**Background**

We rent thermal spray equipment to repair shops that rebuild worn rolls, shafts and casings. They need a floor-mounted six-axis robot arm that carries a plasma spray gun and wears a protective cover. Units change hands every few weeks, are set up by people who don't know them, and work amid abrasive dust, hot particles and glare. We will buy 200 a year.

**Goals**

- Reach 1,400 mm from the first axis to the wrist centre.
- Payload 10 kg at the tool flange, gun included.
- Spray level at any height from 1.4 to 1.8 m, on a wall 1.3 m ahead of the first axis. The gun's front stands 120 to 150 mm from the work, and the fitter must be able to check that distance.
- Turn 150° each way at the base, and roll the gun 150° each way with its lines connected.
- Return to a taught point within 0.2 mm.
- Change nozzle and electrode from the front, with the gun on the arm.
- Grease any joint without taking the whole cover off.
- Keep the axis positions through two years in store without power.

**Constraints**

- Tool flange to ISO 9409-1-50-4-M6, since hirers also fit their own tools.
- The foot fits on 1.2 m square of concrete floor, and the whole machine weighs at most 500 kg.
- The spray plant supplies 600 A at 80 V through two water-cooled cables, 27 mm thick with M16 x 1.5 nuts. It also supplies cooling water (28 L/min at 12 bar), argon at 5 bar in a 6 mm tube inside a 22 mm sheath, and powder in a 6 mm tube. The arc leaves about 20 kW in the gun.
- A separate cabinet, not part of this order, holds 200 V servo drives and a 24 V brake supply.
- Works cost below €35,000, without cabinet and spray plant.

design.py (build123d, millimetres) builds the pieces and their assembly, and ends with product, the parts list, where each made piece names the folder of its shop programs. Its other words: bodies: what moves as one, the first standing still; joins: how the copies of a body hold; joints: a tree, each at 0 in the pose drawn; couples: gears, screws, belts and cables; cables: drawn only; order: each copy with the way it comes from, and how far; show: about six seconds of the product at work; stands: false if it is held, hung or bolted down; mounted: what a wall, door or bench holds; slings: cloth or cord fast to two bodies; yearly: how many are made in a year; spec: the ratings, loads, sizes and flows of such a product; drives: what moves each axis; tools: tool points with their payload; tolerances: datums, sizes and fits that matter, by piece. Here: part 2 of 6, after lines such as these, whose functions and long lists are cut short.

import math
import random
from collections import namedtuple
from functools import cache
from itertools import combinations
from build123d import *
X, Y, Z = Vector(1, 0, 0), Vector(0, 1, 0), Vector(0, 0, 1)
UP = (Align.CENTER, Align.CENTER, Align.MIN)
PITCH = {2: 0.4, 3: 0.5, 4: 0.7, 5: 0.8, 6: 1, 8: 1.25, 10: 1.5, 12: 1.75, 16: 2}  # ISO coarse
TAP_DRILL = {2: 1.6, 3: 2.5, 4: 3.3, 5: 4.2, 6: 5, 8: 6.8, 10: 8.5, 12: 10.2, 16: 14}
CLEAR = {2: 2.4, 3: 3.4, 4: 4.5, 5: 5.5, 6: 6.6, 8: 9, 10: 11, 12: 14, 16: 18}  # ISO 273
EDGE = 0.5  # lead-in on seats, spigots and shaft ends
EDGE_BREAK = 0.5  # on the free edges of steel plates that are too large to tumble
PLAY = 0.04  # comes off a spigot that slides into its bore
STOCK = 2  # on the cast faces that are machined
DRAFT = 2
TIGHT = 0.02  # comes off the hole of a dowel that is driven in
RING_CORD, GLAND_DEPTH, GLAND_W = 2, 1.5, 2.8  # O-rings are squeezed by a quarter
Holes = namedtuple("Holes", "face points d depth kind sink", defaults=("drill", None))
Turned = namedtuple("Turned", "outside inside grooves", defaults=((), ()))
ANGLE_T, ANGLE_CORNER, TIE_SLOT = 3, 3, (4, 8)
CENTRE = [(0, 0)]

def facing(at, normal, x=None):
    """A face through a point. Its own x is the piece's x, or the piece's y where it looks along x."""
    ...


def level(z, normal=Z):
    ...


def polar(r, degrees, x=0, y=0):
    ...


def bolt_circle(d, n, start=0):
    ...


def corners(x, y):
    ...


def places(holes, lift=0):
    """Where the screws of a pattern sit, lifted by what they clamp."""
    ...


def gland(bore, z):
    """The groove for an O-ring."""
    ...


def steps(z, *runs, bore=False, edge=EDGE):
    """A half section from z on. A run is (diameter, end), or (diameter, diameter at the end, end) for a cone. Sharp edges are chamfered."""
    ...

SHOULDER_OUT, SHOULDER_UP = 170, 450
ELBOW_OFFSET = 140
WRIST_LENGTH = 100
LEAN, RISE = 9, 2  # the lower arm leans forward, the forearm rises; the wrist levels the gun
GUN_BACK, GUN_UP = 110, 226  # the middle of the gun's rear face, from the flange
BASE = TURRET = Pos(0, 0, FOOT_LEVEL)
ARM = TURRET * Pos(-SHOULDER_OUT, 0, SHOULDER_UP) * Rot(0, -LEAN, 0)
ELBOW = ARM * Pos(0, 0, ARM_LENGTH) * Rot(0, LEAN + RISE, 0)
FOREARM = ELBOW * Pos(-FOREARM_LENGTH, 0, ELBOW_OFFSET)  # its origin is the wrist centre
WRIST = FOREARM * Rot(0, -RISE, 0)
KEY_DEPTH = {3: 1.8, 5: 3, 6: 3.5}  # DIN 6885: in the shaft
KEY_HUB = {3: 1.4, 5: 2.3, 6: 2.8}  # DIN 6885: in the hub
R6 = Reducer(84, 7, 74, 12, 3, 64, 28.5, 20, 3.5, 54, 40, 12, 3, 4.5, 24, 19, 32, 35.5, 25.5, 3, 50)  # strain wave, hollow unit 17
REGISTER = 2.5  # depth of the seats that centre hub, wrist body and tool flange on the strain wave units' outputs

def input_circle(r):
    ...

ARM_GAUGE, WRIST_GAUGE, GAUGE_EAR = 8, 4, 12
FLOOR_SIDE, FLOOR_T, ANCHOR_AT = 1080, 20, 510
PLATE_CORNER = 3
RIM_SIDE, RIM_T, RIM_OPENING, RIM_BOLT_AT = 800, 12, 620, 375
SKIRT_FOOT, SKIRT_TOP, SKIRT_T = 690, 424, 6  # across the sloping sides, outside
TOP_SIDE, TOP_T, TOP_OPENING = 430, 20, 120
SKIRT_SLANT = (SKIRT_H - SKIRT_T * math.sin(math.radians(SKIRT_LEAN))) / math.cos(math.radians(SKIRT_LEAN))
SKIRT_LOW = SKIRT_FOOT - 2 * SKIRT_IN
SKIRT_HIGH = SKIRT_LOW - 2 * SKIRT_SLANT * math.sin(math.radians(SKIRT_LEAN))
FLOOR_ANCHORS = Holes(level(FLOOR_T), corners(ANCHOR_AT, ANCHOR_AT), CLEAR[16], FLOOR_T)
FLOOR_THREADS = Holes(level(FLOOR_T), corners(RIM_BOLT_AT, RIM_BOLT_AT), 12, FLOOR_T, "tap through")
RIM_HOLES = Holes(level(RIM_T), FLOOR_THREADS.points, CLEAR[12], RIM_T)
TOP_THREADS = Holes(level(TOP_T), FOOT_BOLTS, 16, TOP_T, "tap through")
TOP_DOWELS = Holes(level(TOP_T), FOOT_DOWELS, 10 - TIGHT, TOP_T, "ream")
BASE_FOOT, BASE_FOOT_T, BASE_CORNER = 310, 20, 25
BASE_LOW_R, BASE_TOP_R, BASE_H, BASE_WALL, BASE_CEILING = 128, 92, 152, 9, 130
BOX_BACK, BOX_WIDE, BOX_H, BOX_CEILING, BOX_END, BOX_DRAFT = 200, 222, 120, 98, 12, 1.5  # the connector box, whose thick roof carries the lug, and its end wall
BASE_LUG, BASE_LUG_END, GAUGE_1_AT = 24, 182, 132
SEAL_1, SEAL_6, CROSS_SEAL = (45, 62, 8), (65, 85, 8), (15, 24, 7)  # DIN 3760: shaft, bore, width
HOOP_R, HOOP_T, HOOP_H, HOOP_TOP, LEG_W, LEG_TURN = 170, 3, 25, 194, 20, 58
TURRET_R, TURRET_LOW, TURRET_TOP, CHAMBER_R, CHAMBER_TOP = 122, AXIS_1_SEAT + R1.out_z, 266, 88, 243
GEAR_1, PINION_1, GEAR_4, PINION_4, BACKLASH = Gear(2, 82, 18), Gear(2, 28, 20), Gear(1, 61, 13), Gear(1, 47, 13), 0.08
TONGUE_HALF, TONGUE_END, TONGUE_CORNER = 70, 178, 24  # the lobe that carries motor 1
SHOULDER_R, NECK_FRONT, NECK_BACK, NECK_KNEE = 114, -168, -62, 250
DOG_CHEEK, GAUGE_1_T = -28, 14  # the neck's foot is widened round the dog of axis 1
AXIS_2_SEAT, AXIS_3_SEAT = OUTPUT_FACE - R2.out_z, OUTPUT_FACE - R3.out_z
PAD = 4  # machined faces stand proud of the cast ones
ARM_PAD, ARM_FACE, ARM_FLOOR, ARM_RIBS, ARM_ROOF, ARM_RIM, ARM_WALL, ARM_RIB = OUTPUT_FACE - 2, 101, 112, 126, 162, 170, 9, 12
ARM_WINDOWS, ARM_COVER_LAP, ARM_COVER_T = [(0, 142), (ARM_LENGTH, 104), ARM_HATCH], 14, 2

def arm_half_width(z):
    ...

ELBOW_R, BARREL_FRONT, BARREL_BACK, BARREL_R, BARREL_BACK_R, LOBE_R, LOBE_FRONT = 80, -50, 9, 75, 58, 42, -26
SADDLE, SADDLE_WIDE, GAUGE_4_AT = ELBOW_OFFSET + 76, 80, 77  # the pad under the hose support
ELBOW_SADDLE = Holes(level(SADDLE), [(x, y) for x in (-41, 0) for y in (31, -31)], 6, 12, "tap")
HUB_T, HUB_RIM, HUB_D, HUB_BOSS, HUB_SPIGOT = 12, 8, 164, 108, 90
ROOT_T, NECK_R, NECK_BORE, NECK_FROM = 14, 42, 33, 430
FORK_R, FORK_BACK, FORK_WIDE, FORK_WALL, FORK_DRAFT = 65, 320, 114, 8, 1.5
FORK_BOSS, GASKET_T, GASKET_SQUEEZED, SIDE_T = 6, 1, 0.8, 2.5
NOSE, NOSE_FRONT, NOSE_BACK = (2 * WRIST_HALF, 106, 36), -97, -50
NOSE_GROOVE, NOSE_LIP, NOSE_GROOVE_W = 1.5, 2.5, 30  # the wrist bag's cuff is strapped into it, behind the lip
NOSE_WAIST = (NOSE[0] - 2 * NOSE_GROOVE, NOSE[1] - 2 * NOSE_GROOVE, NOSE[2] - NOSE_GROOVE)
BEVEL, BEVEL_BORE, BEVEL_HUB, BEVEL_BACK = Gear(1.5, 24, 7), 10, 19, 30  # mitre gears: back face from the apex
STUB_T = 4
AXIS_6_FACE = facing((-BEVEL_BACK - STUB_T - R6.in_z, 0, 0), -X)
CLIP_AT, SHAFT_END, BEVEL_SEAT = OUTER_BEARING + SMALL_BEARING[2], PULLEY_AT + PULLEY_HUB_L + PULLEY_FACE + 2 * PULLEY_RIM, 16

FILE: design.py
BEVEL_STUB = Turned(steps(BEVEL_SEAT, (BEVEL_BORE - PLAY / 2, BEVEL_BACK), (R6.in_d, BEVEL_BACK + STUB_T), (R6.bore - PLAY, BEVEL_BACK + STUB_T + 4)))
STUB_HOLES = Holes(level(BEVEL_BACK, -Z), input_circle(R6), CLEAR[R6.in_screw], STUB_T)

# Tool flange to ISO 9409-1-50-4-M6: rim 63 h8, bore 31.5 H7, four M6 and a 6 mm dowel on a circle of 50
FLANGE_RIM, FLANGE_BORE, FLANGE_PCD, FLANGE_TURN = 63, 31.5, 50, 15  # it stands turned, which keeps the screws' heads 6.5 or more from the bracket, clear of its 5 mm fillet weld
FLANGE_T = WRIST_LENGTH + AXIS_6_FACE.origin.X - R6.out_z
FLANGE_CIRCLE, FLANGE_DOWEL = bolt_circle(FLANGE_PCD, 4), [polar(FLANGE_PCD / 2, 45)]
TOOL_FLANGE = Turned(steps(-REGISTER, (SEAL_6[0], FLANGE_T - 2.5), (FLANGE_RIM, FLANGE_T)), steps(-REGISTER, (R6.out_d, 0), (R6.shaft + 2, 2), (0, FLANGE_T - 6), (FLANGE_BORE, FLANGE_T), bore=True))
FLANGE_SCREWS = Holes(level(6), bolt_circle(R6.out_pcd, R6.out_n, 45)[1:], CLEAR[R6.out_screw], 6, "drill", (6, FLANGE_T - 6))  # all but the one beside the dowel
FLANGE_THREADS = Holes(level(FLANGE_T), FLANGE_CIRCLE, 6, FLANGE_T + REGISTER, "tap through")
FLANGE_PIN = Holes(level(FLANGE_T), FLANGE_DOWEL, 6, 8.5, "seat")

# ---------------------------------------------------------------- adapter, bracket and gun plate

ADAPTER_D, ADAPTER_T = 100, 10
ADAPTER_SPIGOT = FLANGE_BORE - 2 * PLAY  # d8 in the flange's H7 bore, which lets the dowel find its hole
ADAPTER = Turned(steps(-5, (ADAPTER_SPIGOT, 0), (ADAPTER_D, ADAPTER_T), edge=1))
STEM_T, STEM_W, STEM_LEAN, KNEE = 12, 46, 15, (-118, 4)
BRACKET_T, BRACKET_W, BRACKET_L, SHANK_W, SHANK_RISE, SHANK_END = 10, 48, 122, 35, 17, -35
SHANK_HEEL = -46  # the heel is bevelled, so that the whole foot stands on the adapter and is welded all round
STEM_BOLTS = [polar(29 + 26 * k, 90 + STEM_LEAN, *KNEE) for k in range(4)]
ADAPTER_HOLES = Holes(level(ADAPTER_T), FLANGE_CIRCLE, CLEAR[6], ADAPTER_T)
ADAPTER_PIN = Holes(level(ADAPTER_T), FLANGE_DOWEL, 6 - TIGHT, ADAPTER_T, "ream")
FLANGE_PIN_ZONE, ADAPTER_PIN_ZONE = 0.02, 0.04  # true position of the dowel's holes, from bore and spigot, so any adapter goes onto any flange
BRACKET_HOLES = Holes(level(BRACKET_T), STEM_BOLTS, CLEAR[6], BRACKET_T)
BRACKET_PINS = Holes(level(BRACKET_T), [polar(up, 90 + STEM_LEAN, *KNEE) for up in (42, 94)], 6 - TIGHT, BRACKET_T, "ream")  # between the bolts
PLATE_DOWEL_L = 20
SHANK_UP = Vector(*polar(1, 90 - SHANK_RISE))
EARTH_SCREW = Holes(facing(Vector(*polar(62, 180 - SHANK_RISE, -ADAPTER_T, SHANK_END), BRACKET_T / 2) + SHANK_UP * SHANK_W / 2, SHANK_UP, Z), CENTRE, 6, 13, "tap")
GUN_D, GUN_L, GUN_FLAT, COLLAR_D, COLLAR_FROM, COLLAR_TO = 80, 96, 35, 86, 94, 146
HEAD_W, HEAD_H, HEAD_FROM, HEAD_TO, STEM_BLEND = 38, 47, 4, COLLAR_FROM - 1, 8  # the plate stops short of the collar
PIPE_BELOW, PIPE_D, RISER_AT, RISER_D, RISER_WALL = 62, 16, 87, 10, 1
RISER_SLOT = (26, 12, 5.5)  # in body and plate, open to the front
SLOT_AT = RISER_AT + (RISER_SLOT[0] - RISER_SLOT[1]) / 2
HEAD_TOP, HEAD_BACK, HEAD_FRONT = GUN_UP - GUN_FLAT, -GUN_BACK - HEAD_FROM, -GUN_BACK - HEAD_TO
HEAD_SCREWS = [(z, y) for z in (20, 40) for y in (12.6, -12.6)]  # along and across the gun
PLATE_BOLTS = Holes(level(STEM_T / 2), STEM_BOLTS, CLEAR[6], STEM_T)
PLATE_PIN = Holes(level(STEM_T / 2), BRACKET_PINS.points[1:], 6, STEM_T, "seat")
# That hole locates the gun plate. The lower dowel only clocks it, in a slot that points at the hole
PIN_SLOT_AT = facing((*BRACKET_PINS.points[0], STEM_T / 2), Z, Vector(*polar(1, 90 + STEM_LEAN)))
PLATE_PIPE = Holes(facing((HEAD_BACK, GUN_UP - PIPE_BELOW, 0), X), CENTRE, PIPE_D + 0.5, HEAD_TO - HEAD_FROM)
PLATE_SLOT, PLATE_SLOT_DEPTH = facing((-GUN_BACK - SLOT_AT, HEAD_TOP, 0), Y), PIPE_BELOW - GUN_FLAT - PIPE_D / 2 + 2
SUNK_HEAD = (11.2, 3.1)  # ISO 10642 M5: diameter, height
PLATE_SCREWS = Holes(facing((-GUN_BACK, HEAD_TOP - HEAD_H, 0), -Y), [(-z, y) for z, y in HEAD_SCREWS], CLEAR[5], HEAD_H, "countersink")
PLATE_CLAMP = Holes(level(-HEAD_W / 2, -Z), [(-GUN_BACK - z, PIPE_BELOW - GUN_UP) for z in (55, 72)], 6, HEAD_W / 2 - 7, "tap through")  # keep the cable's pull off the riser
PLATE_STUDS = Holes(level(HEAD_W / 2), [(HEAD_FRONT + 7, HEAD_TOP - 9), (HEAD_BACK - 7, HEAD_TOP - 15)], 4, 9.5, "tap")  # spare holes for a clip, blanked by screws

# ---------------------------------------------------------------- spray gun, from its rear face

# Water comes in by the lower cable and rises to a ring behind the nozzle's flange. It sweeps back along the nozzle through a gap of 0.5 mm,
# runs on through the body, washes the electrode's hollow, and leaves by the quill and the upper cable.
# The plant's chiller gives 28 L/min at 12 bar: 10 m/s in the gap, and 10 K of warming for the 20 kW that the arc leaves in the gun.
# The seats narrow in steps, so that no O-ring is pushed over a port. With the collar off, nozzle, gas ring and electrode come out through the sleeve.
WATER_BAR, WATER_GAP, WATER_WAY = 12, 0.5, 8
HOLDER_SEATS, HOLDER_STEP, HOLDER_L, RING_D, RING_FROM = (28, 22), 19, 30, 28, 34
SLEEVE_SEATS, SLEEVE_D, SLEEVE_BORE, SLEEVE_FROM, SLEEVE_STEP, SLEEVE_TO, SLEEVE_HEAD = (44, 47), 50, 30, 46, 79, 112, 56
JACKET_FROM, GAP_FROM, GAP_TO, JACKET_TO, NOZZLE_WAIST, FRONT_LAND = 57, 67, 100, 106, 22, 48
FEED_D, FEED_AT = 7, 20  # from the riser forward, in the sleeve's wall
CHAMBER_D, CONE_FROM, CONE_TO, NOZZLE_BORE, NOZZLE_TO, JET_ROOM = 19, 62, 80, 8, 116, 34
POWDER_AT, GAS_AT, GAS_TURN, SWIRL_D, SWIRL_OFF = 122, 40, 68, 1.5, 8
RETURN_D, RETURN_FROM, RETURN_TO, RETURN_AT, PLUG_L = WATER_WAY + 0.1, 62, 11, 30, 5
SLACK, LIFT = 0.1, 0.3  # off a land that an O-ring seals; under the collar's step and the sleeve's head, so that the collar clamps the nozzle's head alone
NIPPLE_PITCH, NIPPLE_BORE, NIPPLE_L, FLANGE_L = 1.5, 9, 28, 8  # M16 x 1.5, for the nut of a water-cooled cable
FLATS, FLATS_AT, FLATS_L = 14, -2, 10  # a spanner holds the pipe while that nut is tightened
STUD_D, STUD_PITCH, STUD_GROOVE = 16, 1.5, (14, 25, 28)  # the electrode's thread, and its O-ring's groove
LAND_D, LAND_FROM, LAND_LEAD, LAND_MOUTH = STUD_GROOVE[0] + 2 * GLAND_DEPTH, STUD_GROOVE[1] - 0.5, 1.5, 18.1  # that ring's land in the holder is wider than the tap, and has a lead-in of 20 degrees
ELECTRODE_D, ELECTRODE_BORE, ELECTRODE_FROM, ELECTRODE_STUD, ELECTRODE_HOLLOW, ELECTRODE_TO = 13, 10, HOLDER_L + SLACK, 16, 52, 63
TIP_D, TIP_FROM, TIP_CONE, TIP_TO = 8, 56, 74, 79  # the shoulder of the tungsten stands 1.8 mm from the nozzle's cone, the copper 3 mm or more
QUILL_D, QUILL_WALL, QUILL_FROM, QUILL_TO, HOLDER_WEB, HOLDER_THREAD = 7, 0.5, 2, 48, 6, 13
# O-rings by the piece that carries them: bore, place
GUN_RINGS = {
    "Holder": [(HOLDER_SEATS[0] - 2 * GLAND_DEPTH, 3.5), (HOLDER_SEATS[1] - 2 * GLAND_DEPTH, 22.5)],
    "Sleeve": [(SLEEVE_SEATS[0] - 2 * GLAND_DEPTH, 51), (SLEEVE_SEATS[1] - 2 * GLAND_DEPTH, 73)],
    "Nozzle": [(RING_D - 2 * GLAND_DEPTH, 53), (FRONT_LAND - 2 * GLAND_DEPTH, 109)],
}
GUN_BODY = Turned(
    steps(0, (GUN_D, GUN_L), edge=1.5),
    steps(0, (HOLDER_SEATS[0], HOLDER_STEP), (HOLDER_SEATS[1], HOLDER_L), (RING_D, SLEEVE_FROM), (SLEEVE_SEATS[0], JACKET_FROM), (SLEEVE_SEATS[1], SLEEVE_STEP), (SLEEVE_D, GUN_L), bore=True, edge=1),
)
COLLAR_SCREWS, COLLAR_INSERT, COLLAR_GRIP = bolt_circle(66, 4, 45), (8, 5, 14), 37  # the insert's outer and inner thread, and its length
SPRING_WASHER = (11, 5.3, 1.2)  # DIN 6796 M5, 1.55 high when free; it follows the laminate as that settles, and is drawn flat
BODY_FRONT = Holes(level(GUN_L), COLLAR_SCREWS, COLLAR_INSERT[0], COLLAR_INSERT[2] + 2, "tap")
BODY_UNDER = Holes(facing((-GUN_FLAT, 0, 0), -X, Z), HEAD_SCREWS, 5, 14.5, "tap")
BODY_SLOT, BODY_SLOT_DEPTH = facing((-GUN_FLAT, 0, SLOT_AT), -X, Z), GUN_FLAT - SLEEVE_D / 2 + 1
BODY_RETURN = Holes(facing((0, RETURN_AT, 0), -Z), CENTRE, RETURN_D, RETURN_FROM + 4, "blind")
BODY_PORTS = [Holes(facing((0, GUN_D / 2, z), Y), CENTRE, RETURN_D, GUN_D / 2 - bore / 2 + 1) for z, bore in ((RETURN_TO, HOLDER_SEATS[0]), (RETURN_FROM, SLEEVE_SEATS[1]))]
INSERT_D, INSERT_L = 9, 12
BODY_GAS = Holes(facing((*polar(GUN_D / 2 - 1, GAS_TURN), GAS_AT), Vector(*polar(1, GAS_TURN)), Z), CENTRE, 4, INSERT_L, "drill", (14, 2))
BODY_INSERT = Holes(BODY_GAS.face.offset(-INSERT_L), CENTRE, BODY_GAS.d, GUN_D / 2 - RING_D / 2 - INSERT_L, "drill", (INSERT_D + 0.1, INSERT_L))
ROD_FOOT, ROD_FROM, ROD_FOOT_TO = 38, 130, 141
COLLAR = Turned(
    steps(COLLAR_FROM, (COLLAR_D, COLLAR_TO), edge=1),
    steps(COLLAR_FROM, (GUN_D + 0.3, GUN_L + LIFT), (SLEEVE_HEAD, NOZZLE_TO), (JET_ROOM, ROD_FROM), (ROD_FOOT, COLLAR_TO), bore=True),
)
COLLAR_HOLES = Holes(level(GUN_L + COLLAR_GRIP), COLLAR_SCREWS, CLEAR[5], COLLAR_GRIP, "drill", (SPRING_WASHER[0] + 1, COLLAR_TO - GUN_L - COLLAR_GRIP))
COLLAR_SET = Holes(facing((-ROD_FOOT / 2 - 10, 0, (ROD_FROM + ROD_FOOT_TO) / 2), -X), CENTRE, 5, 11, "tap through", (6, (COLLAR_D - ROD_FOOT) / 2 - 10))
NOTCH_W, NOTCH_FLOOR = 18, 30
COLLAR_PORT = Holes(facing((NOTCH_FLOOR, 0, POWDER_AT), X), CENTRE, 8, NOTCH_FLOOR - JET_ROOM / 2 + 1, "tap through")  # the powder enters the free jet
WATER_SLEEVE = Turned(
    steps(SLEEVE_FROM, (SLEEVE_SEATS[0] - SLACK, RETURN_FROM + 5), (SLEEVE_SEATS[1] - SLACK, SLEEVE_STEP + 1), (SLEEVE_D - SLACK, GUN_L + LIFT), (SLEEVE_HEAD - SLACK, SLEEVE_TO)),
    steps(SLEEVE_FROM, (RING_D, JACKET_FROM), (SLEEVE_BORE, GAP_TO), (FRONT_LAND, SLEEVE_TO), bore=True, edge=1),
    [gland(*ring) for ring in GUN_RINGS["Sleeve"]],
)
SLEEVE_IN = Holes(facing((-SLEEVE_D / 2, 0, RISER_AT), -X), CENTRE, RISER_D + 0.1, SLEEVE_D / 2 - FEED_AT + 3, "pocket")
SLEEVE_FEED = Holes(level(GAP_TO), [(-FEED_AT, 0)], FEED_D, GAP_TO - RISER_AT, "blind")
SLEEVE_OUT = Holes(facing((0, SLEEVE_SEATS[0] / 2, RETURN_FROM), Y), CENTRE, WATER_WAY, (SLEEVE_SEATS[0] - SLEEVE_BORE) / 2 + 1)
NOZZLE_FROM = SLEEVE_FROM + LIFT  # the hot nozzle grows back from its head, and must not press on the brittle gas ring
NOZZLE = Turned(
    steps(NOZZLE_FROM, (RING_D - PLAY, RETURN_FROM), (SLEEVE_BORE - 2 * WATER_GAP, JACKET_TO), (FRONT_LAND - PLAY, SLEEVE_TO), (SLEEVE_HEAD - 1, NOZZLE_TO)),
    steps(NOZZLE_FROM, (CHAMBER_D, CONE_FROM), (CHAMBER_D, NOZZLE_BORE, CONE_TO), (NOZZLE_BORE, NOZZLE_TO), bore=True),
    [gland(*ring) for ring in GUN_RINGS["Nozzle"]] + [(NOZZLE_WAIST + 1, JACKET_FROM, GAP_FROM), (NOZZLE_WAIST, GAP_TO, JACKET_TO)],
)
GAS_RING = Turned(steps(RING_FROM, (RING_D - SLACK, SLEEVE_FROM - SLACK), edge=0.3), steps(RING_FROM, (CHAMBER_D, SLEEVE_FROM - SLACK), bore=True, edge=0.3), [(RING_D - 4, GAS_AT - 2, GAS_AT + 2)])
GAS_HOLES = [Holes(facing((*polar(RING_D / 2, a), GAS_AT), Vector(*polar(1, a)), Z), [(0, SWIRL_OFF)], SWIRL_D, RING_D / 2) for a in (0, 90, 180, 270)]  # their swirl keeps the arc's root moving
ELECTRODE = Turned(  # a pin spanner tightens it to 3 N m, on the holder's end
    steps(ELECTRODE_STUD, (STUD_D, STUD_GROOVE[1] + 1), (LAND_D - SLACK, ELECTRODE_FROM), (RING_D - 0.3, RING_FROM), (ELECTRODE_D, ELECTRODE_TO - 3), (ELECTRODE_D, TIP_D + 2, ELECTRODE_TO)),
    steps(ELECTRODE_STUD, (ELECTRODE_BORE, ELECTRODE_HOLLOW), (0, TIP_FROM), (TIP_D + 0.1, ELECTRODE_TO), bore=True, edge=0),
    [STUD_GROOVE],
)
ELECTRODE_PINS = Holes(level(RING_FROM), bolt_circle(21, 2), 3, 2, "blind")
HOLDER = Turned(
    steps(-NIPPLE_L, (PIPE_D, -FLANGE_L), (36, 0), (HOLDER_SEATS[0] - SLACK, HOLDER_STEP - 1), (HOLDER_SEATS[1] - SLACK, ELECTRODE_FROM - EDGE), (HOLDER_SEATS[1] - SLACK, HOLDER_SEATS[1] - SLACK - 2 * EDGE, ELECTRODE_FROM), edge=0.9),
    steps(-NIPPLE_L, (NIPPLE_BORE, QUILL_FROM), (QUILL_D + 0.1, HOLDER_WEB), (STUD_D - STUD_PITCH, HOLDER_THREAD), (STUD_D, LAND_FROM), (LAND_D, ELECTRODE_FROM - LAND_LEAD), (LAND_D, LAND_MOUTH, ELECTRODE_FROM), bore=True, edge=0),
    [gland(*ring) for ring in GUN_RINGS["Holder"]] + [(21, RETURN_TO - 4.5, RETURN_TO + 4.5), (13.7, -FLANGE_L - 3, -FLANGE_L)],
)
HOLDER_PORT = Holes(facing((0, HOLDER_SEATS[0] / 2, RETURN_TO), Y), CENTRE, WATER_WAY, HOLDER_SEATS[0] / 2 - 3)
HOLDER_TOMMY = Holes(facing((0, 18, -FLANGE_L / 2), Y), CENTRE, 5, 8, "blind")
ROD_D, ROD_TO, ROD_TIP = 24, 246, 280  # the rod marks the spraying distance while paths are taught, and is taken out before the arc is lit
TEACH_ROD = Turned(steps(ROD_FROM, (ROD_FOOT - PLAY, ROD_FOOT_TO), (ROD_D, ROD_TO), (21, 264), (21, 1, ROD_TIP), edge=1), (), [(14, ROD_TO, 257)])
CAP_FROM, CAP_TO, CAP_STUD, PIPE_HOLLOW = COLLAR_FROM, 116, 14, RISER_AT + 4.5
WATER_PIPE = Turned(
    steps(-NIPPLE_L, (PIPE_D, CAP_FROM), (6, CAP_FROM + CAP_STUD), edge=0.7),
    steps(-NIPPLE_L, (NIPPLE_BORE, PIPE_HOLLOW), (0, CAP_FROM + CAP_STUD), bore=True, edge=0),
    [(4.6, CAP_FROM, CAP_FROM + 2)],
)
PIPE_PORT = Holes(facing((PIPE_D / 2, 0, RISER_AT), X), CENTRE, RISER_D + 0.1, PIPE_D / 2 - 1.5, "blind")
PIPE_CAP = Turned(steps(CAP_FROM, (28, CAP_TO), edge=2))
CAP_THREAD = Holes(level(CAP_FROM, -Z), CENTRE, 6, CAP_STUD + 2, "tap")
RISER_FROM, RISER_TO = FEED_AT + 2, PIPE_BELOW - NIPPLE_BORE / 2 + 0.5
POWDER_D, POWDER_WALL, POWDER_FROM, POWDER_UP, POWDER_BEND, POWDER_RUN = 5, 1, 40, 95, 40, 36
INJECTOR_TIP = 9  # from the jet's axis
INJECTOR = Turned(steps(INJECTOR_TIP, (6, JET_ROOM / 2), (COLLAR_PORT.d, NOTCH_FLOOR), (13, 48)), steps(INJECTOR_TIP, (3, POWDER_FROM), (POWDER_D + 0.1, 48), bore=True, edge=0), [(6.2, NOTCH_FLOOR - 2, NOTCH_FLOOR)])
UNION_AT = facing((POWDER_UP, 0, POWDER_AT - POWDER_BEND - POWDER_RUN + 6), -Z)
UPPER_BOOT, LOWER_BOOT = (45, 162), (43, 186)  # diameter, length
GRIP = 0.94  # a boot's bore, as a share of what it is stretched over
HOSE_D, GAS_HOSE_D, TUBE_D = 27, 22, 6

# ---------------------------------------------------------------- hose support, on the elbow

SUPPORT_T, SUPPORT_SIDE, SUPPORT_H, SUPPORT_TOE_H = 5, -50, 114, 26  # the wall runs on, low, past the screws
SUPPORT_FROM, SUPPORT_TO, SUPPORT_TOE, SUPPORT_SOLE, SUPPORT_SHELF, SUPPORT_TAIL = 3, 203, -50, 42, 82, 280
SUPPORT_CHEEK = [(232, 99), (262, 68), (362, 78), (338, 102)]  # keeps the hanging hoses on the shelf's line
SUPPORT_HOLES = Holes(level(0, -Z), ELBOW_SADDLE.points, CLEAR[6], SUPPORT_T)
SHELF_WINDOW, SOLE_WINDOW = ((113, 15), (170, 80, 10)), ((105, -2), (160, 46, 10))  # middle; length, width, corner. They lighten the elbow
# Nothing grips the gun's lines on the arm. They slide on a chute, under a wide guide: the wrist draws them up from the loops on the floor, and their hanging weight takes them back
CHUTE_T, CHUTE_W, CHUTE_L, CHUTE_MIDDLE = 6, 128, SUPPORT_TAIL - SUPPORT_FROM, 20
CHUTE_R, CHUTE_WRAP = 80, 45  # its tail curves down behind the cheek: inside radius, degrees
CHUTE_CORNER, CHUTE_EDGE, CHUTE_BREAK = 8, 4, 1.5  # the lines meet no sharp edge
CHUTE_END = (CHUTE_R + CHUTE_T) * math.sin(math.radians(CHUTE_WRAP)) - CHUTE_BREAK
ON_SHELF = Pos(SUPPORT_TAIL, CHUTE_MIDDLE, SUPPORT_H)  # where the tail starts; guide, screws and lines are placed from here
GUIDE_AT, GUIDE_D, GUIDE_SPAN, GUIDE_ROOM, GUIDE_BEND, GUIDE_LEG = -32, 8, 100, 38, 16, 15  # room: clear over the chute; leg: below the shelf's top
GUIDE_H = CHUTE_T + GUIDE_ROOM + GUIDE_D / 2
CHUTE_POCKETS = Holes(level(CHUTE_T), [(GUIDE_AT, s * GUIDE_SPAN / 2) for s in (-1, 1)], 16, CHUTE_T)  # the guide's thin nuts lie in these, below the sliding face
CHUTE_SCREWS = Holes(level(CHUTE_T), [(GUIDE_AT + x, y) for x, y in corners(22, 46)], CLEAR[5], CHUTE_T, "countersink")
SHELF_GUIDE = Holes(Plane(ON_SHELF), CHUTE_POCKETS.points, CLEAR[GUIDE_D], SUPPORT_T)
SHELF_SCREWS = Holes(Plane(ON_SHELF), CHUTE_SCREWS.points, CHUTE_SCREWS.d, SUPPORT_T)
ON_CHUTE = {"black": (1, 14), "blue": (-28, 14), "gas": (29, 22), "powder": (-14, 24)}  # across, above the sliding face
LINE_TIES, LINE_HANG, LINE_TIE_D = {"elbow": (140, 8, 1560), "base": (240, -12, 1045)}, Vector(0.3, 0, -1), 3  # loose white ties keep the powder tube beside the black cable, and ride through the guide with it

# ---------------------------------------------------------------- jacket

# A sleeve runs through rows. A hoop hangs free, with radii at even steps round its centre; a cuff lies close round (x, y, radius) of what it hugs.
# Folds run from (row, degrees) to (row, degrees) and stand out by a height.
# Crumples are strewn between two rows: how many, degrees off the way round, length in cells, height.
# It is sewn from flat panels. Their lapped seams run along it at degrees and round it at rows; a cuff is one strip.
# Both ends are hemmed, and the drawcords run in those hems; a line round it before row 1 is a hem's stitching.
CLOTH_T, CUFF_GAP, CREASE_DEPTH, SEAM_W, SEAM_H = 1, 0.3, 15, 4, 1.8
SEAM_ALLOWANCE, HEM_W = 10, 15  # a hem is folded twice
# Each sleeve opens from end to end. A zip is sewn under its edges, which butt. Its chain runs between two rows, and stops short of the cuffs, which their straps close.
# At the lower arm its tapes run on to a third row, pressed flat under the strap
ZIP_SLIT, ZIP_W, ZIP_TAPE, ZIP_CHAIN, ZIP_TAIL = 0.05, 30, 0.5, 2.8, 0.25
OVER_CLOTH, OVER_METAL, ARM_STRAP_W = CUFF_GAP + CLOTH_T + 0.1, 0.1, 38
STRAP_LAP, SHORT_LAP, STRAP_BARE = 16, 11, 9  # a strap laps its cuff, and runs on over the metal: they are 25 and 20 wide
NECK_CUFF_END, FORK_CUFF_END = 21, 280  # where the cuffs under them end
SKIRT_CUFF_END, TURRET_CUFF_END, NOSE_CUFF_END = HOOP_TOP - STRAP_BARE, TURRET_LOW + 1 + STRAP_BARE, NOSE_FRONT + NOSE_LIP + 0.5 + STRAP_BARE
Hoop = namedtuple("Hoop", "at radii tilt roll", defaults=(0, 0))
Cuff = namedtuple("Cuff", "at round tilt roll gap", defaults=(0, 0, CUFF_GAP))
Sleeve = namedtuple("Sleeve", "columns cell rows folds crumples along across zip_rows zip_turn pressed", defaults=((), (), (), (), (), 90, Vector))
BAG_HOLES = Holes(level(SADDLE + CLOTH_T + 1), ELBOW_SADDLE.points, 13, CLOTH_T + 2)  # clear of the washers that the hose support stands on
ARM_CUFF_AT = 822  # where turret cover and elbow bag meet on the arm, above the foot
ARM_MIDDLE = (ARM_FACE + ARM_RIM + ARM_COVER_T) / 2
TURRET_ROUND = ((0, 0, TURRET_R), *[(s * (TONGUE_HALF - TONGUE_CORNER + 1), TONGUE_CORNER - TONGUE_END, TONGUE_CORNER + 2) for s in (1, -1)], (GAUGE_1_AT, 0, GAUGE_EAR + 6), (NECK_FRONT, DOG_CHEEK, 0), (NECK_FRONT, AXIS_2_SEAT - PAD, 0))
NOSE_ROUND = tuple((x, y, NOSE_WAIST[2]) for x, y in corners(NOSE[1] / 2 - NOSE[2], NOSE[0] / 2 - NOSE[2]))
FORK_ROUND = ((FORK_R - 1, 0, 1), (1 - FORK_R, 0, 1), *[(x, y, 0) for x, y in corners(FORK_R - 3, FORK_WIDE + GASKET_SQUEEZED + SIDE_T)])


def arm_cuff(frame, height, slant):
    """A cuff that is level in a frame, round the arm's waist, which passes through it at a slant."""
    along = (height - SHOULDER_UP) / math.cos(math.radians(LEAN))
    wide, deep = (arm_half_width(along) + 0.4) / math.cos(math.radians(slant)), ARM_MIDDLE - ARM_FACE
    middle = (frame.inverse() * ARM * Pos(0, ARM_MIDDLE, along)).position
    return Cuff(tuple(middle), tuple(p for s in (1, -1) for p in ((s * wide, deep, 0), (s * (wide - 10.5), 9 - deep, 9))))


def skirt_cuff(z):
    return Cuff((0, 0, z), ((0, 0, HOOP_R),))


def turret_cuff(z):
    return Cuff((0, 0, z), TURRET_ROUND)


def nose_cuff(x):
    return Cuff((x, 0, 0), NOSE_ROUND, 90)


def neck_cuff(x):
    return Cuff((NECK_FROM + x, 0, 0), ((0, 0, NECK_R),), 90)


def fork_cuff(x):
    return Cuff(tuple((WRIST.inverse() * FOREARM * Pos(x, 0, 0)).position), FORK_ROUND, 90)


def behind_cuff(way, end):
    """The loose cloth stays behind the cuff's edge, which lies at end along way, and so leaves the strap free."""
    return lambda p: p if abs(p.dot(way) - end) < 0.01 else p + way * max(end + 2 * CLOTH_T - p.dot(way), 0)


def under_support(p):
    """The elbow bag rides over the forearm's flange, and lies flat between the saddle and the hose support."""
    near = lambda low, v, high, margin: low - margin < v < high + margin
    if p.X < SUPPORT_TOE - 18:
        off = Vector(0, p.Y, p.Z - ELBOW_OFFSET)
        return p + off.normalized() * max(HUB_D / 2 + 7 - off.length, 0)
    if p.Z > SADDLE - 38 and near(BARREL_FRONT, p.X, BARREL_BACK, 26) and near(-SADDLE_WIDE / 2, p.Y, SADDLE_WIDE / 2, 26):
        return Vector(min(p.X, SUPPORT_TOE - 6) if p.X < SUPPORT_TOE + 8 else p.X, p.Y, SADDLE + OVER_METAL)
    return Vector(p.X, p.Y, min(p.Z, SADDLE)) if near(SUPPORT_TOE, p.X, SUPPORT_TO, 30) and near(SUPPORT_SIDE, p.Y, SUPPORT_SOLE, 30) else p

BASE_SKIRT = Sleeve(
    64, 20,
    (
        Hoop((20, 0, 0), (301, 296, 238, 217, 256, 217, 192, 250, 202, 163, 206, 334)),
        Hoop((20, 0, 35), (309, 297, 237, 211, 244, 235, 214, 261, 238, 204, 260, 360)),
        Hoop((20, 0, 80), (298, 293, 232, 198, 210, 223, 222, 249, 226, 205, 257, 331)),
        Hoop((20, 0, 125), (297, 291, 230, 197, 206, 221, 220, 245, 223, 204, 252, 329)),
        Hoop((0, 0, 170), (255, 235, 205, 199, 197, 190, 192, 194, 200, 210, 245, 275)),
        *[skirt_cuff(SKIRT_CUFF_END - z) for z in (2 * STRAP_LAP, 0)],
    ),
    (
        (3.2, 169, 2, 191, -12), (2, 191, 0.4, 208, -12), (1.8, 158, 0.6, 197, 9), (3, 191, 3.2, 219, 12), (3.2, 219, 1.6, 242, 12), (2.6, 214, 1.6, 236, -10),
        (3.2, 236, 3.4, 259, -13), (3.4, 259, 3.8, 298, -13), (2.6, 242, 3, 287, 10), (3, 292, 1.6, 304, -10), (1.6, 248, 2, 287, 8),
    ),
    ((0.3, 4.3, 50, 70, 7, 10),),
    along=(30, 150, 210, 270, 330), across=(0.4, 3.6, 4.9), zip_rows=(0, 4.7),
)

TURRET_COVER = Sleeve(
    60, 20,
    (
        *[turret_cuff(TURRET_CUFF_END + z) for z in (0, 2 * STRAP_LAP)],
        Hoop((0, 0, 198), (254, 221, 200, 194, 192, 198, 230, 211, 210, 242, 293, 299)),
        Hoop((-10, -10, 240), (267, 259, 226, 200, 203, 198, 214, 244, 267, 268, 309, 303)),
        Hoop((-30, -10, 305), (292, 285, 242, 213, 225, 221, 218, 244, 272, 271, 304, 318)),
        Hoop((-60, -10, 370), (315, 305, 246, 234, 290, 302, 261, 261, 294, 267, 292, 325)),
        Hoop((-80, -10, 430), (332, 301, 231, 259, 315, 310, 262, 249, 296, 266, 295, 362)),
        Hoop((-100, 0, 485), (278, 235, 204, 267, 317, 313, 257, 231, 294, 268, 278, 304)),
        Hoop((-130, 20, 535), (184, 177, 212, 254, 292, 307, 246, 205, 259, 271, 199, 178)),
        Hoop((-170, 70, 575), (119, 144, 184, 198, 225, 245, 210, 182, 184, 202, 175, 134)),
        Hoop((-219, 120, 605), (151, 168, 156, 144, 162, 181, 166, 168, 166, 186, 189, 153)),
        Hoop((-224, 120, 635), (156, 176, 161, 144, 156, 164, 159, 167, 158, 150, 152, 147)),
        Hoop((-229, 120, 665), (168, 184, 164, 152, 172, 197, 174, 169, 158, 144, 154, 172)),
        Hoop((-234, 120, 695), (162, 183, 163, 151, 176, 192, 167, 165, 156, 139, 149, 160)),
        Hoop((-238, 120, 725), (151, 182, 163, 155, 187, 212, 172, 164, 154, 137, 140, 145)),
        Hoop((-243, 120, 755), (140, 175, 157, 147, 166, 168, 146, 150, 148, 130, 130, 131)),
        Hoop((-248, 120, 788), (125, 165, 149, 138, 153, 148, 130, 135, 138, 120, 117, 114)),
        Hoop((-253, 120, 820), (113, 150, 133, 122, 126, 117, 105, 113, 119, 108, 102, 102)),
        *[arm_cuff(TURRET, ARM_CUFF_AT - z, LEAN) for z in (ARM_STRAP_W - 2, 2)],
    ),
    (
        (16, 162, 16.8, 222, 12), (14.2, 156, 15.4, 186, 12), (15.4, 186, 15.8, 228, 12), (12.6, 162, 14.4, 198, -14), (12.2, 174, 13, 210, 12), (14.8, 204, 15.8, 246, -10),
        (15.8, 246, 15.8, 306, -10), (15.2, 258, 14, 312, -16), (14.4, 246, 13.4, 306, 12), (9.6, 156, 11.8, 216, 12), (13, 216, 13.2, 246, 10), (11.4, 222, 12.8, 264, -12),
        (12.8, 264, 12.8, 312, -12), (10.4, 228, 11.2, 258, 13), (11.2, 258, 12.2, 306, 13), (7.8, 150, 8.2, 192, 17), (9, 168, 9.2, 210, -13), (9.2, 210, 10.4, 264, -13),
        (7, 180, 8.8, 222, 12), (8.8, 222, 10.2, 294, 12), (8.6, 216, 8.4, 240, 12), (8.4, 240, 7.8, 264, 12), (10, 288, 8.6, 276, 12), (8.6, 276, 7.2, 264, 12),
        (7.6, 192, 5.6, 198, 10), (8, 210, 6.4, 222, -9), (8, 234, 6.6, 246, -10), (8, 246, 7, 252, 9), (9.6, 300, 8, 342, -10), (8.4, 282, 7.6, 324, 8),
        (8, 276, 6.4, 270, -8), (5.6, 180, 5.2, 198, -12), (4.8, 198, 6.8, 228, 10), (4, 192, 4.4, 222, -10), (4.4, 222, 5, 240, -10), (2.2, 180, 4, 228, 12),
        (5.2, 240, 5.6, 270, 10), (5, 240, 3.6, 246, 10), (5, 246, 3.8, 264, -12), (5.6, 258, 4.2, 282, 12), (5.8, 270, 6.8, 294, 10), (6.8, 294, 6.2, 318, 10),
        (5, 282, 5.6, 294, -12), (3.6, 276, 4.6, 300, 10), (7.4, 324, 7, 300, -8), (7.2, 324, 6.6, 318, 8),
    ),
    ((2.6, 9, 110, 80, 7, 10), (9, 17, 130, 22, 11, 12)),
    along=(30, 150, 210, 270, 330), across=(1.1, 2.6, 6.4, 9.5, 16.7, 17.9), zip_rows=(1.4, 17.6, 19),
    pressed=behind_cuff(Z, TURRET_CUFF_END),
)

ELBOW_BAG = Sleeve(
    72, 22,
    (
        *[arm_cuff(ELBOW, ARM_CUFF_AT + z, LEAN + RISE) for z in (3, ARM_STRAP_W - 3)],
        Hoop((36, 135, -256), (98, 95, 86, 78, 74, 78, 90, 103, 110, 104, 90, 78, 74, 78, 86, 95)),
        Hoop((32, 133, -232), (86, 90, 96, 94, 90, 98, 114, 114, 124, 132, 116, 94, 88, 90, 91, 89)),
        Hoop((26, 125, -203), (94, 101, 110, 106, 102, 110, 121, 119, 126, 128, 108, 97, 107, 88, 69, 85)),
        Hoop((30, 80, -172), (60, 84, 112, 150, 152, 165, 166, 130, 112, 76, 50, 40, 40, 40, 40, 44), 0, -12),
        Hoop((30, 45, -158), (52, 76, 126, 176, 188, 200, 194, 144, 80, 50, 56, 150, 320, 320, 250, 80), 0, 12),
        Hoop((35, 30, -135), (76, 76, 125, 190, 203, 219, 212, 150, 62, 54, 76, 220, 343, 351, 335, 230), 2, 6),
        Hoop((37, 15, -105), (110, 80, 130, 202, 219, 233, 207, 144, 60, 62, 126, 267, 343, 359, 359, 301), -1, 2),
        Hoop((42, 0, -65), (213, 106, 142, 220, 240, 250, 221, 150, 88, 103, 178, 290, 348, 391, 423, 333), -12),
        Hoop((34, 0, -22), (221, 154, 176, 240, 248, 256, 228, 168, 125, 137, 199, 295, 345, 374, 381, 328), -23),
        Hoop((17, 0, 19), (211, 203, 212, 254, 252, 262, 232, 176, 142, 162, 215, 295, 343, 369, 376, 306), -34),
        Hoop((-8, 0, 58), (209, 216, 223, 256, 252, 262, 234, 182, 152, 172, 220, 284, 332, 341, 287, 229), -45),
        Hoop((-37, 0, 89), (142, 157, 182, 236, 248, 258, 232, 182, 156, 172, 214, 264, 306, 282, 190, 143), -55),
        Hoop((-73, 0, 104), (114, 122, 153, 208, 240, 242, 210, 170, 152, 160, 190, 230, 256, 220, 142, 126), -64),
        Hoop((-110, 0, 110), (99, 107, 139, 176, 219, 212, 178, 154, 142, 150, 164, 182, 200, 184, 163, 102), -73),
        Hoop((-146, 0, 114), (144, 141, 147, 147, 154, 156, 156, 146, 138, 144, 150, 148, 145, 151, 158, 131), -82),
        Hoop((-165, 0, 116), (140, 140, 142, 138, 134, 140, 146, 140, 132, 138, 144, 140, 134, 138, 141, 138), -90),
        *[Cuff((x, 0, ELBOW_OFFSET), ((0, 0, 110),), -90) for x in (-170, -176)],
    ),
    (
        (15.6, 208, 16.2, 253, -13), (16.6, 315, 16.2, 281, 10), (15.8, 304, 15, 315, 12), (15.8, 276, 15, 292, 9), (15.6, 236, 14.8, 259, -14), (14.8, 259, 15.2, 287, 10),
        (14.4, 259, 14.2, 276, 10), (14.4, 292, 14, 270, 14), (14, 270, 13.2, 270, 14), (13.2, 270, 12.4, 281, 14), (12.4, 281, 11.8, 298, 14), (14, 292, 13.2, 281, -10),
        (13.6, 292, 12.2, 298, 10), (11.8, 231, 13.2, 242, -18), (13.2, 242, 12.8, 264, -18), (12.8, 264, 10, 343, -18), (10, 343, 11.6, 298, -18), (11.8, 242, 12.6, 248, 17),
        (12.6, 248, 12.4, 264, 17), (12.4, 264, 11.6, 270, 17), (11.8, 242, 9.8, 248, 13), (9.8, 248, 8.2, 248, 13), (14.8, 225, 9, 225, 14), (9, 225, 8.2, 242, 14),
        (8.2, 242, 8.6, 248, 14), (14.2, 231, 11.4, 231, -12), (11.4, 231, 10, 242, -12), (11.8, 270, 11, 281, -14), (11, 281, 10.6, 292, -14), (10, 343, 10.8, 292, 13),
        (11.4, 304, 10.2, 298, 12), (10.2, 298, 9.2, 298, 12), (10.6, 270, 9.8, 292, 8), (6.8, 264, 7, 326, 10), (7, 326, 8.8, 292, 10), (6.8, 270, 7.2, 281, -8),
        (6.8, 253, 6.2, 270, 9), (9.2, 259, 8, 270, -8), (9.8, 276, 8.6, 276, 8), (3.4, 186, 4.8, 169, 12), (4.8, 169, 6.2, 191, 12), (6.2, 191, 4.6, 253, 12),
        (8.2, 146, 8, 163, 10), (6.6, 141, 4.8, 163, 8),
    ),
    ((2.5, 4, 12, 80, 7, 8), (8.5, 14, 110, 80, 7, 12), (14, 17, 44, 30, 10, 12)),
    along=(95, 145, 200, 245, 285, 325), across=(1.1, 4.6, 8, 13, 16.5), zip_rows=(1.5, 19, 0),
    zip_turn=45,  # up its back and past the hose support, so that it opens for greasing with the support in place
    pressed=under_support,
)

FOREARM_SLEEVE = Sleeve(
    48, 15,
    (
        Hoop((256, 0, -25), (146, 159, 156, 149, 163, 149, 124, 144, 165, 149, 155, 154), 90),
        Hoop((278, 0, -25), (147, 159, 157, 149, 164, 146, 124, 147, 164, 149, 156, 157), 90),
        Hoop((302, 0, -25), (153, 162, 157, 149, 164, 146, 127, 149, 162, 148, 157, 162), 90),
        Hoop((326, 0, -25), (158, 164, 157, 145, 154, 144, 132, 148, 154, 145, 158, 166), 90),
        Hoop((350, 0, -25), (165, 166, 157, 143, 151, 143, 138, 154, 156, 145, 159, 170), 90),
        Hoop((374, 0, -25), (157, 163, 156, 144, 152, 151, 156, 164, 156, 145, 157, 164), 90),
        Hoop((386, 0, -6), (100, 100, 100, 100, 100, 100, 100, 100, 100, 100, 100, 100), 90),
        Hoop((420, 0, 0), (98, 98, 98, 98, 98, 98, 98, 98, 98, 98, 98, 98), 90),
        Hoop((424, 0, 0), (62, 62, 62, 62, 62, 62, 62, 62, 62, 62, 62, 62), 90),
        *[neck_cuff(x) for x in (-2, NECK_CUFF_END)],
    ),
    (
        (0, 218, 1.2, 232, 10), (0.4, 240, 2.8, 210, 12), (1.8, 218, 4.6, 195, -12), (3.8, 202, 4.2, 232, 14), (4.2, 232, 4.4, 262, 14), (4.4, 262, 4, 300, 14),
        (1, 262, 4, 262, 9), (1, 248, 2.4, 262, -8), (3.6, 345, 3.6, 308, 9),
    ),
    ((0.2, 5.3, 70, 40, 7, 12),),
    along=(0, 180, 270), across=(0.5, 5.1, 6.8, 8.7), zip_rows=(0, 8.3),
)

WRIST_BAG = Sleeve(
    48, 19,
    (
        *[nose_cuff(NOSE_CUFF_END + x) for x in (0, 2 * SHORT_LAP)],
        Hoop((-75, 0, 0), (141, 128, 83, 121, 117, 73, 64, 71, 107, 120, 78, 107), 101),
        Hoop((-55, 0, -15), (102, 137, 164, 192, 155, 87, 82, 111, 183, 190, 158, 121), 98),
        Hoop((-25, 0, -15), (118, 137, 161, 168, 162, 87, 95, 121, 160, 155, 154, 130), 90),
        Hoop((20, 0, -15), (121, 143, 164, 166, 173, 120, 131, 141, 164, 157, 157, 135), 90),
        Hoop((70, 0, -15), (125, 145, 165, 158, 162, 135, 116, 128, 158, 154, 160, 138), 90),
        Hoop((120, 0, -15), (126, 147, 164, 155, 157, 125, 109, 128, 158, 154, 160, 140), 90),
        Hoop((170, 0, -15), (123, 145, 164, 156, 157, 134, 119, 130, 156, 156, 165, 146), 90),
        Hoop((215, 0, -15), (142, 149, 161, 153, 155, 132, 108, 123, 156, 157, 171, 172), 90),
        Hoop((252, 0, -15), (131, 141, 153, 143, 146, 126, 109, 126, 150, 147, 157, 148), 90),
        *[fork_cuff(x) for x in (248, FORK_CUFF_END)],
    ),
    (
        (4.8, 202, 6.4, 218, 18), (6.4, 218, 7.4, 248, 18), (7.4, 248, 8.6, 270, 18), (8.6, 270, 10.2, 300, 18), (4, 232, 6, 248, -14), (6.6, 218, 8, 248, 14),
        (8, 248, 9.2, 270, 14), (9.2, 270, 10, 292, 14), (1.8, 225, 4.6, 202, 10), (1.8, 225, 3.2, 255, 9), (3.8, 240, 3.6, 278, 12), (1.4, 255, 3.2, 278, 9),
        (2.2, 338, 2.6, 292, -8), (4, 240, 6.4, 255, 10), (4.4, 278, 6.6, 285, -9), (5.2, 315, 6.4, 292, 9), (6.4, 292, 8.2, 330, 10), (6.4, 270, 7.6, 292, 8),
        (8.4, 322, 9.8, 308, 10), (9.2, 330, 9.8, 315, -12), (2.8, 300, 5, 315, -8),
    ),
    ((2.8, 9.5, 64, 85, 6, 9),),
    along=(30, 150, 210, 270, 330), across=(1.1, 2.8, 9.7, 10.9), zip_rows=(2, 10.4),
    pressed=behind_cuff(X, NOSE_CUFF_END),
)


# ================================================================ features that many pieces share


def cutter(h):
    """The room that one hole of a pattern takes, below its face."""
    r, deep = h.d / 2, -h.depth
    if h.kind == "tap":
        core, tip = TAP_DRILL[h.d] / 2, deep - 2 * PITCH[h.d]
        section = [(r, 0), (r, deep), (core, deep), (core, tip), (0, tip - 0.36 * core)]
    elif h.kind == "blind":
        section = [(r, 0), (r, deep), (0, deep - 0.6 * r)]
    elif h.kind == "countersink":
        section = [(SUNK_HEAD[0] / 2, 0), (r, r - SUNK_HEAD[0] / 2), (r, deep), (0, deep)]
    elif h.kind == "seat":
        section = [(r + EDGE, 0), (r, -EDGE), (r, deep), (0, deep)]
    else:
        section = [(r, 0), (r, deep), (0, deep)]
    mouth = [(0, h.sink[1]), (h.sink[0] / 2, h.sink[1]), (h.sink[0] / 2, 0)] if h.sink else [(0, 0)]
    return Solid.revolve(Face(Wire.make_polygon([(a, 0, b) for a, b in mouth + section])), 360, Axis.Z)


def sink(*patterns):
    """Cuts patterns of holes into the piece that is being built."""
    add([cutter(h).moved(place) for h in patterns for place in places(h)], mode=Mode.SUBTRACT)


def slab(face, size, depth):
    """Cuts a rounded recess or window (width, height, corner) that reaches depth along the face's normal."""
    with BuildSketch(face) as outline:
        RectangleRounded(*size)
    extrude(outline.sketch, depth, mode=Mode.SUBTRACT)


def turned(shape, *patterns):
    """A turned piece about z, with its holes."""
    inside = shape.inside or [(0, shape.outside[0][1]), (0, shape.outside[-1][1])]
    with BuildPart() as piece:
        with BuildSketch(Plane.XZ):
            Polygon(*shape.outside, *inside[::-1], align=None)
            for d, low, high in shape.grooves:
                with Locations((d / 2, low)):
                    Rectangle(d, high - low, align=Align.MIN, mode=Mode.SUBTRACT)
        revolve(axis=Axis.Z)
        if patterns:
            sink(*patterns)
    return piece.part


def tube(outer, inner, low, high, edge=0.3):
    return turned(Turned(steps(low, (outer, high), edge=edge), steps(low, (inner, high), bore=True, edge=edge) if inner else ()))


def clip_holes(angle):
    return Holes(facing((0, angle.heel, 0), Y), [(x, -height) for x, height in angle.clips], CLEAR[5], ANGLE_T)


def upright_outline(angle):
    """The upright of a bent angle, from the end of its bend: (x, height)."""
    with BuildSketch() as outline:
        Polygon((-angle.wide / 2, 2 * ANGLE_T), (angle.wide / 2, 2 * ANGLE_T), *angle.outline, align=None)
        fillet(outline.vertices().filter_by(lambda v: v.Y > 2 * ANGLE_T + 1), ANGLE_CORNER)
        for slot in angle.slots:
            with Locations(slot):
                Rectangle(*TIE_SLOT, mode=Mode.SUBTRACT)
    return outline.sketch


def bent_angle(angle):
    bend = 2 * ANGLE_T
    with BuildPart() as piece:
        with BuildSketch(Plane.YZ):
            with Locations((angle.heel - bend, bend)):
                Circle(bend)
                Circle(ANGLE_T, mode=Mode.SUBTRACT)
                Rectangle(bend, bend, align=(Align.MIN, Align.MAX), mode=Mode.INTERSECT)
            with Locations((-angle.toe, 0)):
                Rectangle(angle.toe + angle.heel - bend, ANGLE_T, align=Align.MIN)
        extrude(amount=angle.wide / 2, both=True)
        extrude(Plane.XZ.offset(-angle.heel) * upright_outline(angle), ANGLE_T, dir=-Y)
        sink(angle.screws, clip_holes(angle))
    return piece.part


def belted(big, small, apart):
    """Two circles and the tangents between them; the small one lies toward -x."""
    angle = 180 - math.degrees(math.acos((big - small) / apart))
    (ax, ay), (bx, by) = polar(big, angle), polar(small, angle, -apart)
    with BuildSketch() as outline:
        with BuildLine():
            ThreePointArc((ax, -ay), (big, 0), (ax, ay))
            Line((ax, ay), (bx, by))
            ThreePointArc((bx, by), (-apart - small, 0), (bx, -by))
            Line((bx, -by), (ax, -ay))
        make_face()
    return outline.sketch


def drafted(outline, near, far, angle=DRAFT):
    """An outline in the parting plane y = 0, drawn to y = near and y = far with draft."""
    with BuildPart() as body:
        for reach in (near, far):
            extrude((Plane.XZ * outline).faces()[0], abs(reach), dir=Y * math.copysign(1, reach), taper=angle)
    return body.part


def wedge(low, high, along, reach):
    """All that lies between two end faces across x or z, which close in by one degree from the parting plane y = 0 to reach."""
    more = reach * math.tan(math.radians(1.1))
    with BuildPart() as body:
        with BuildSketch(Plane(origin=(0, 0, 0), x_dir=Y, z_dir=Y.cross(along))):
            Polygon((0, low - more), (reach, low), (reach, high), (0, high + more), (-reach, high), (-reach, low), align=None)
        extrude(amount=2 * SHOULDER_UP, both=True)
    return body.part


def hollow(outline, mouth, depth, blend=4, angle=DRAFT):
    """The sand that forms a pocket: from its mouth down, with draft and a rounded floor."""
    with BuildPart() as sand:
        extrude((mouth * outline).faces()[0], depth, dir=-mouth.z_dir, taper=angle)
        fillet(sand.faces().sort_by(Axis(mouth.origin, mouth.z_dir))[0].edges(), blend)
    return sand.part


def disc(r):
    with BuildSketch() as outline:
        Circle(r)
    return outline.sketch


def boss(face, points, r, back):
    """Adds drafted round pads, with stock on the face, that reach back into the casting."""
    with Locations(*[face.location * Pos(*p, -back) for p in points]):
        Cone(r + (back + STOCK) * math.tan(math.radians(DRAFT)), r, back + STOCK, align=UP)


def skim(face, points, r):
    """Takes the stock off such pads."""
    with Locations(*[face.location * Pos(*p) for p in points]):
        Cylinder(r + 1, STOCK + 4, align=UP, mode=Mode.SUBTRACT)


def involute(module, teeth, count=4):
    """One flank from root to tip, as (radius, degrees from the middle of the tooth); pressure angle 20."""
    pitch = module * teeth / 2
    base, root, tip = pitch * math.cos(math.radians(20)), pitch - 1.25 * module, pitch + module
    unrolled = lambda r: math.tan(a := math.acos(min(base / r, 1))) - a
    half = (math.pi * module / 2 - BACKLASH) / (2 * pitch) + unrolled(pitch)
    return [(r, math.degrees(half - unrolled(r))) for r in (root + (tip - root) * k / count for k in range(count + 1))]


def spur_gear(blank, gear):
    """A turned blank with its teeth; one points along x."""
    flank, step = involute(gear.module, gear.teeth), 360 / gear.teeth
    with BuildPart() as wheel:
        add(turned(blank))
        with BuildSketch() as gaps:
            with BuildLine():
                Spline(*[polar(r, a) for r, a in flank])
                Spline(*[polar(r, step - a) for r, a in flank])
                Line(polar(*flank[0]), polar(flank[0][0], step - flank[0][1]))
                Polyline(polar(*flank[-1]), polar(flank[-1][0] + gear.module, step / 2), polar(flank[-1][0], step - flank[-1][1]))
            make_face()
        gap = extrude(amount=gear.width, mode=Mode.PRIVATE)
        with PolarLocations(0, gear.teeth):
            add(gap, mode=Mode.SUBTRACT)
    return wheel.part


def hub_keyway(bore, key, low, high):
    """Cuts a DIN 6885 keyway toward +x through a bore."""
    with Locations((0, 0, low)):
        Box(bore / 2 + KEY_HUB[key], key, high - low, align=(Align.MIN, Align.CENTER, Align.MIN), mode=Mode.SUBTRACT)


def key_seat(shaft, key, at):
    return facing((shaft / 2 - KEY_DEPTH[key], 0, at), X, Z)


def shaft_keyway(shaft, key, length, at):
    """Cuts a DIN 6885 keyway toward +x into a shaft."""
    with BuildSketch(key_seat(shaft, key, at)) as slot:
        SlotOverall(length, key)
    extrude(slot.sketch, key, mode=Mode.SUBTRACT)


# ================================================================ floor plate and pedestal


def make_floor_plate():
    with BuildPart() as plate:
        with BuildSketch():
            RectangleRounded(FLOOR_SIDE, FLOOR_SIDE, PLATE_CORNER)
        extrude(amount=FLOOR_T)
        chamfer(plate.faces().sort_by(Axis.Z)[-1].outer_wire().edges(), EDGE_BREAK)
        sink(FLOOR_ANCHORS, FLOOR_THREADS)
    return plate.part


def make_pedestal_rim():
    with BuildPart() as rim:
        with BuildSketch():
            RectangleRounded(RIM_SIDE, RIM_SIDE, PLATE_CORNER)
            RectangleRounded(RIM_OPENING, RIM_OPENING, 40, mode=Mode.SUBTRACT)
        extrude(amount=RIM_T)
        chamfer(rim.faces().sort_by(Axis.Z)[-1].outer_wire().edges(), EDGE_BREAK)
        sink(RIM_HOLES)
    return rim.part


def make_pedestal_side():
    with BuildPart() as side:
        with BuildSketch():
            Polygon((-SKIRT_LOW / 2, 0), (SKIRT_LOW / 2, 0), (SKIRT_HIGH / 2, SKIRT_SLANT), (-SKIRT_HIGH / 2, SKIRT_SLANT), align=None)
        extrude(amount=SKIRT_T)
    return side.part


def make_pedestal_top():
    with BuildPart() as top:
        with BuildSketch():
            RectangleRounded(TOP_SIDE, TOP_SIDE, PLATE_CORNER)
            Circle(TOP_OPENING / 2, mode=Mode.SUBTRACT)
        extrude(amount=TOP_T)
        chamfer(top.faces().sort_by(Axis.Z)[-1].outer_wire().edges(), EDGE_BREAK)
        sink(TOP_THREADS, TOP_DOWELS)
    return top.part


# ================================================================ base


def base_shell(wall):
    """The cone and the connector box, less a wall: the outside, or the sand inside."""
    top, slope = BASE_CEILING if wall else BASE_H + STOCK, (BASE_LOW_R - BASE_TOP_R) / (BASE_H + 2 * STOCK)
    back = BOX_BACK - BOX_END if wall else BOX_BACK + STOCK + BOX_H * math.tan(math.radians(BOX_DRAFT))
    with BuildPart() as shell:
        with BuildSketch(level(-STOCK)):
            RectangleRounded(back - 20, BOX_WIDE - 2 * wall, 14 - wall / 2, align=(Align.MIN, Align.CENTER))
        box = extrude(amount=(BOX_CEILING if wall else BOX_H) + STOCK, taper=BOX_DRAFT, mode=Mode.PRIVATE).moved(Pos(20, 0, 0))
        add(box.fillet(5, box.edges().group_by(Axis.Z)[-1]))
        with Locations((0, 0, -STOCK)):
            Cone(BASE_LOW_R - wall, BASE_LOW_R - wall - slope * (top + STOCK), top + STOCK, align=UP)
        if wall:
            fillet(shell.edges().group_by(Axis.Z)[-1], 6)
    return shell.part


@cache
def base_body():
    """The outside, before the core."""
    with BuildPart() as base:
        with BuildSketch(level(-STOCK)):
            RectangleRounded(BASE_FOOT, BASE_FOOT, BASE_CORNER)
        extrude(amount=BASE_FOOT_T + STOCK, taper=DRAFT)
        fillet(base.edges().group_by(Axis.Z)[-1], 3)
        add(base_shell(0))
        with BuildSketch(level(BOX_H - 1)):
            RectangleRounded(BASE_LUG_END, BASE_LUG + 1, 6, align=(Align.MIN, Align.CENTER))
        extrude(amount=BASE_H + STOCK - BOX_H + 1, taper=1.1)
    return base.part
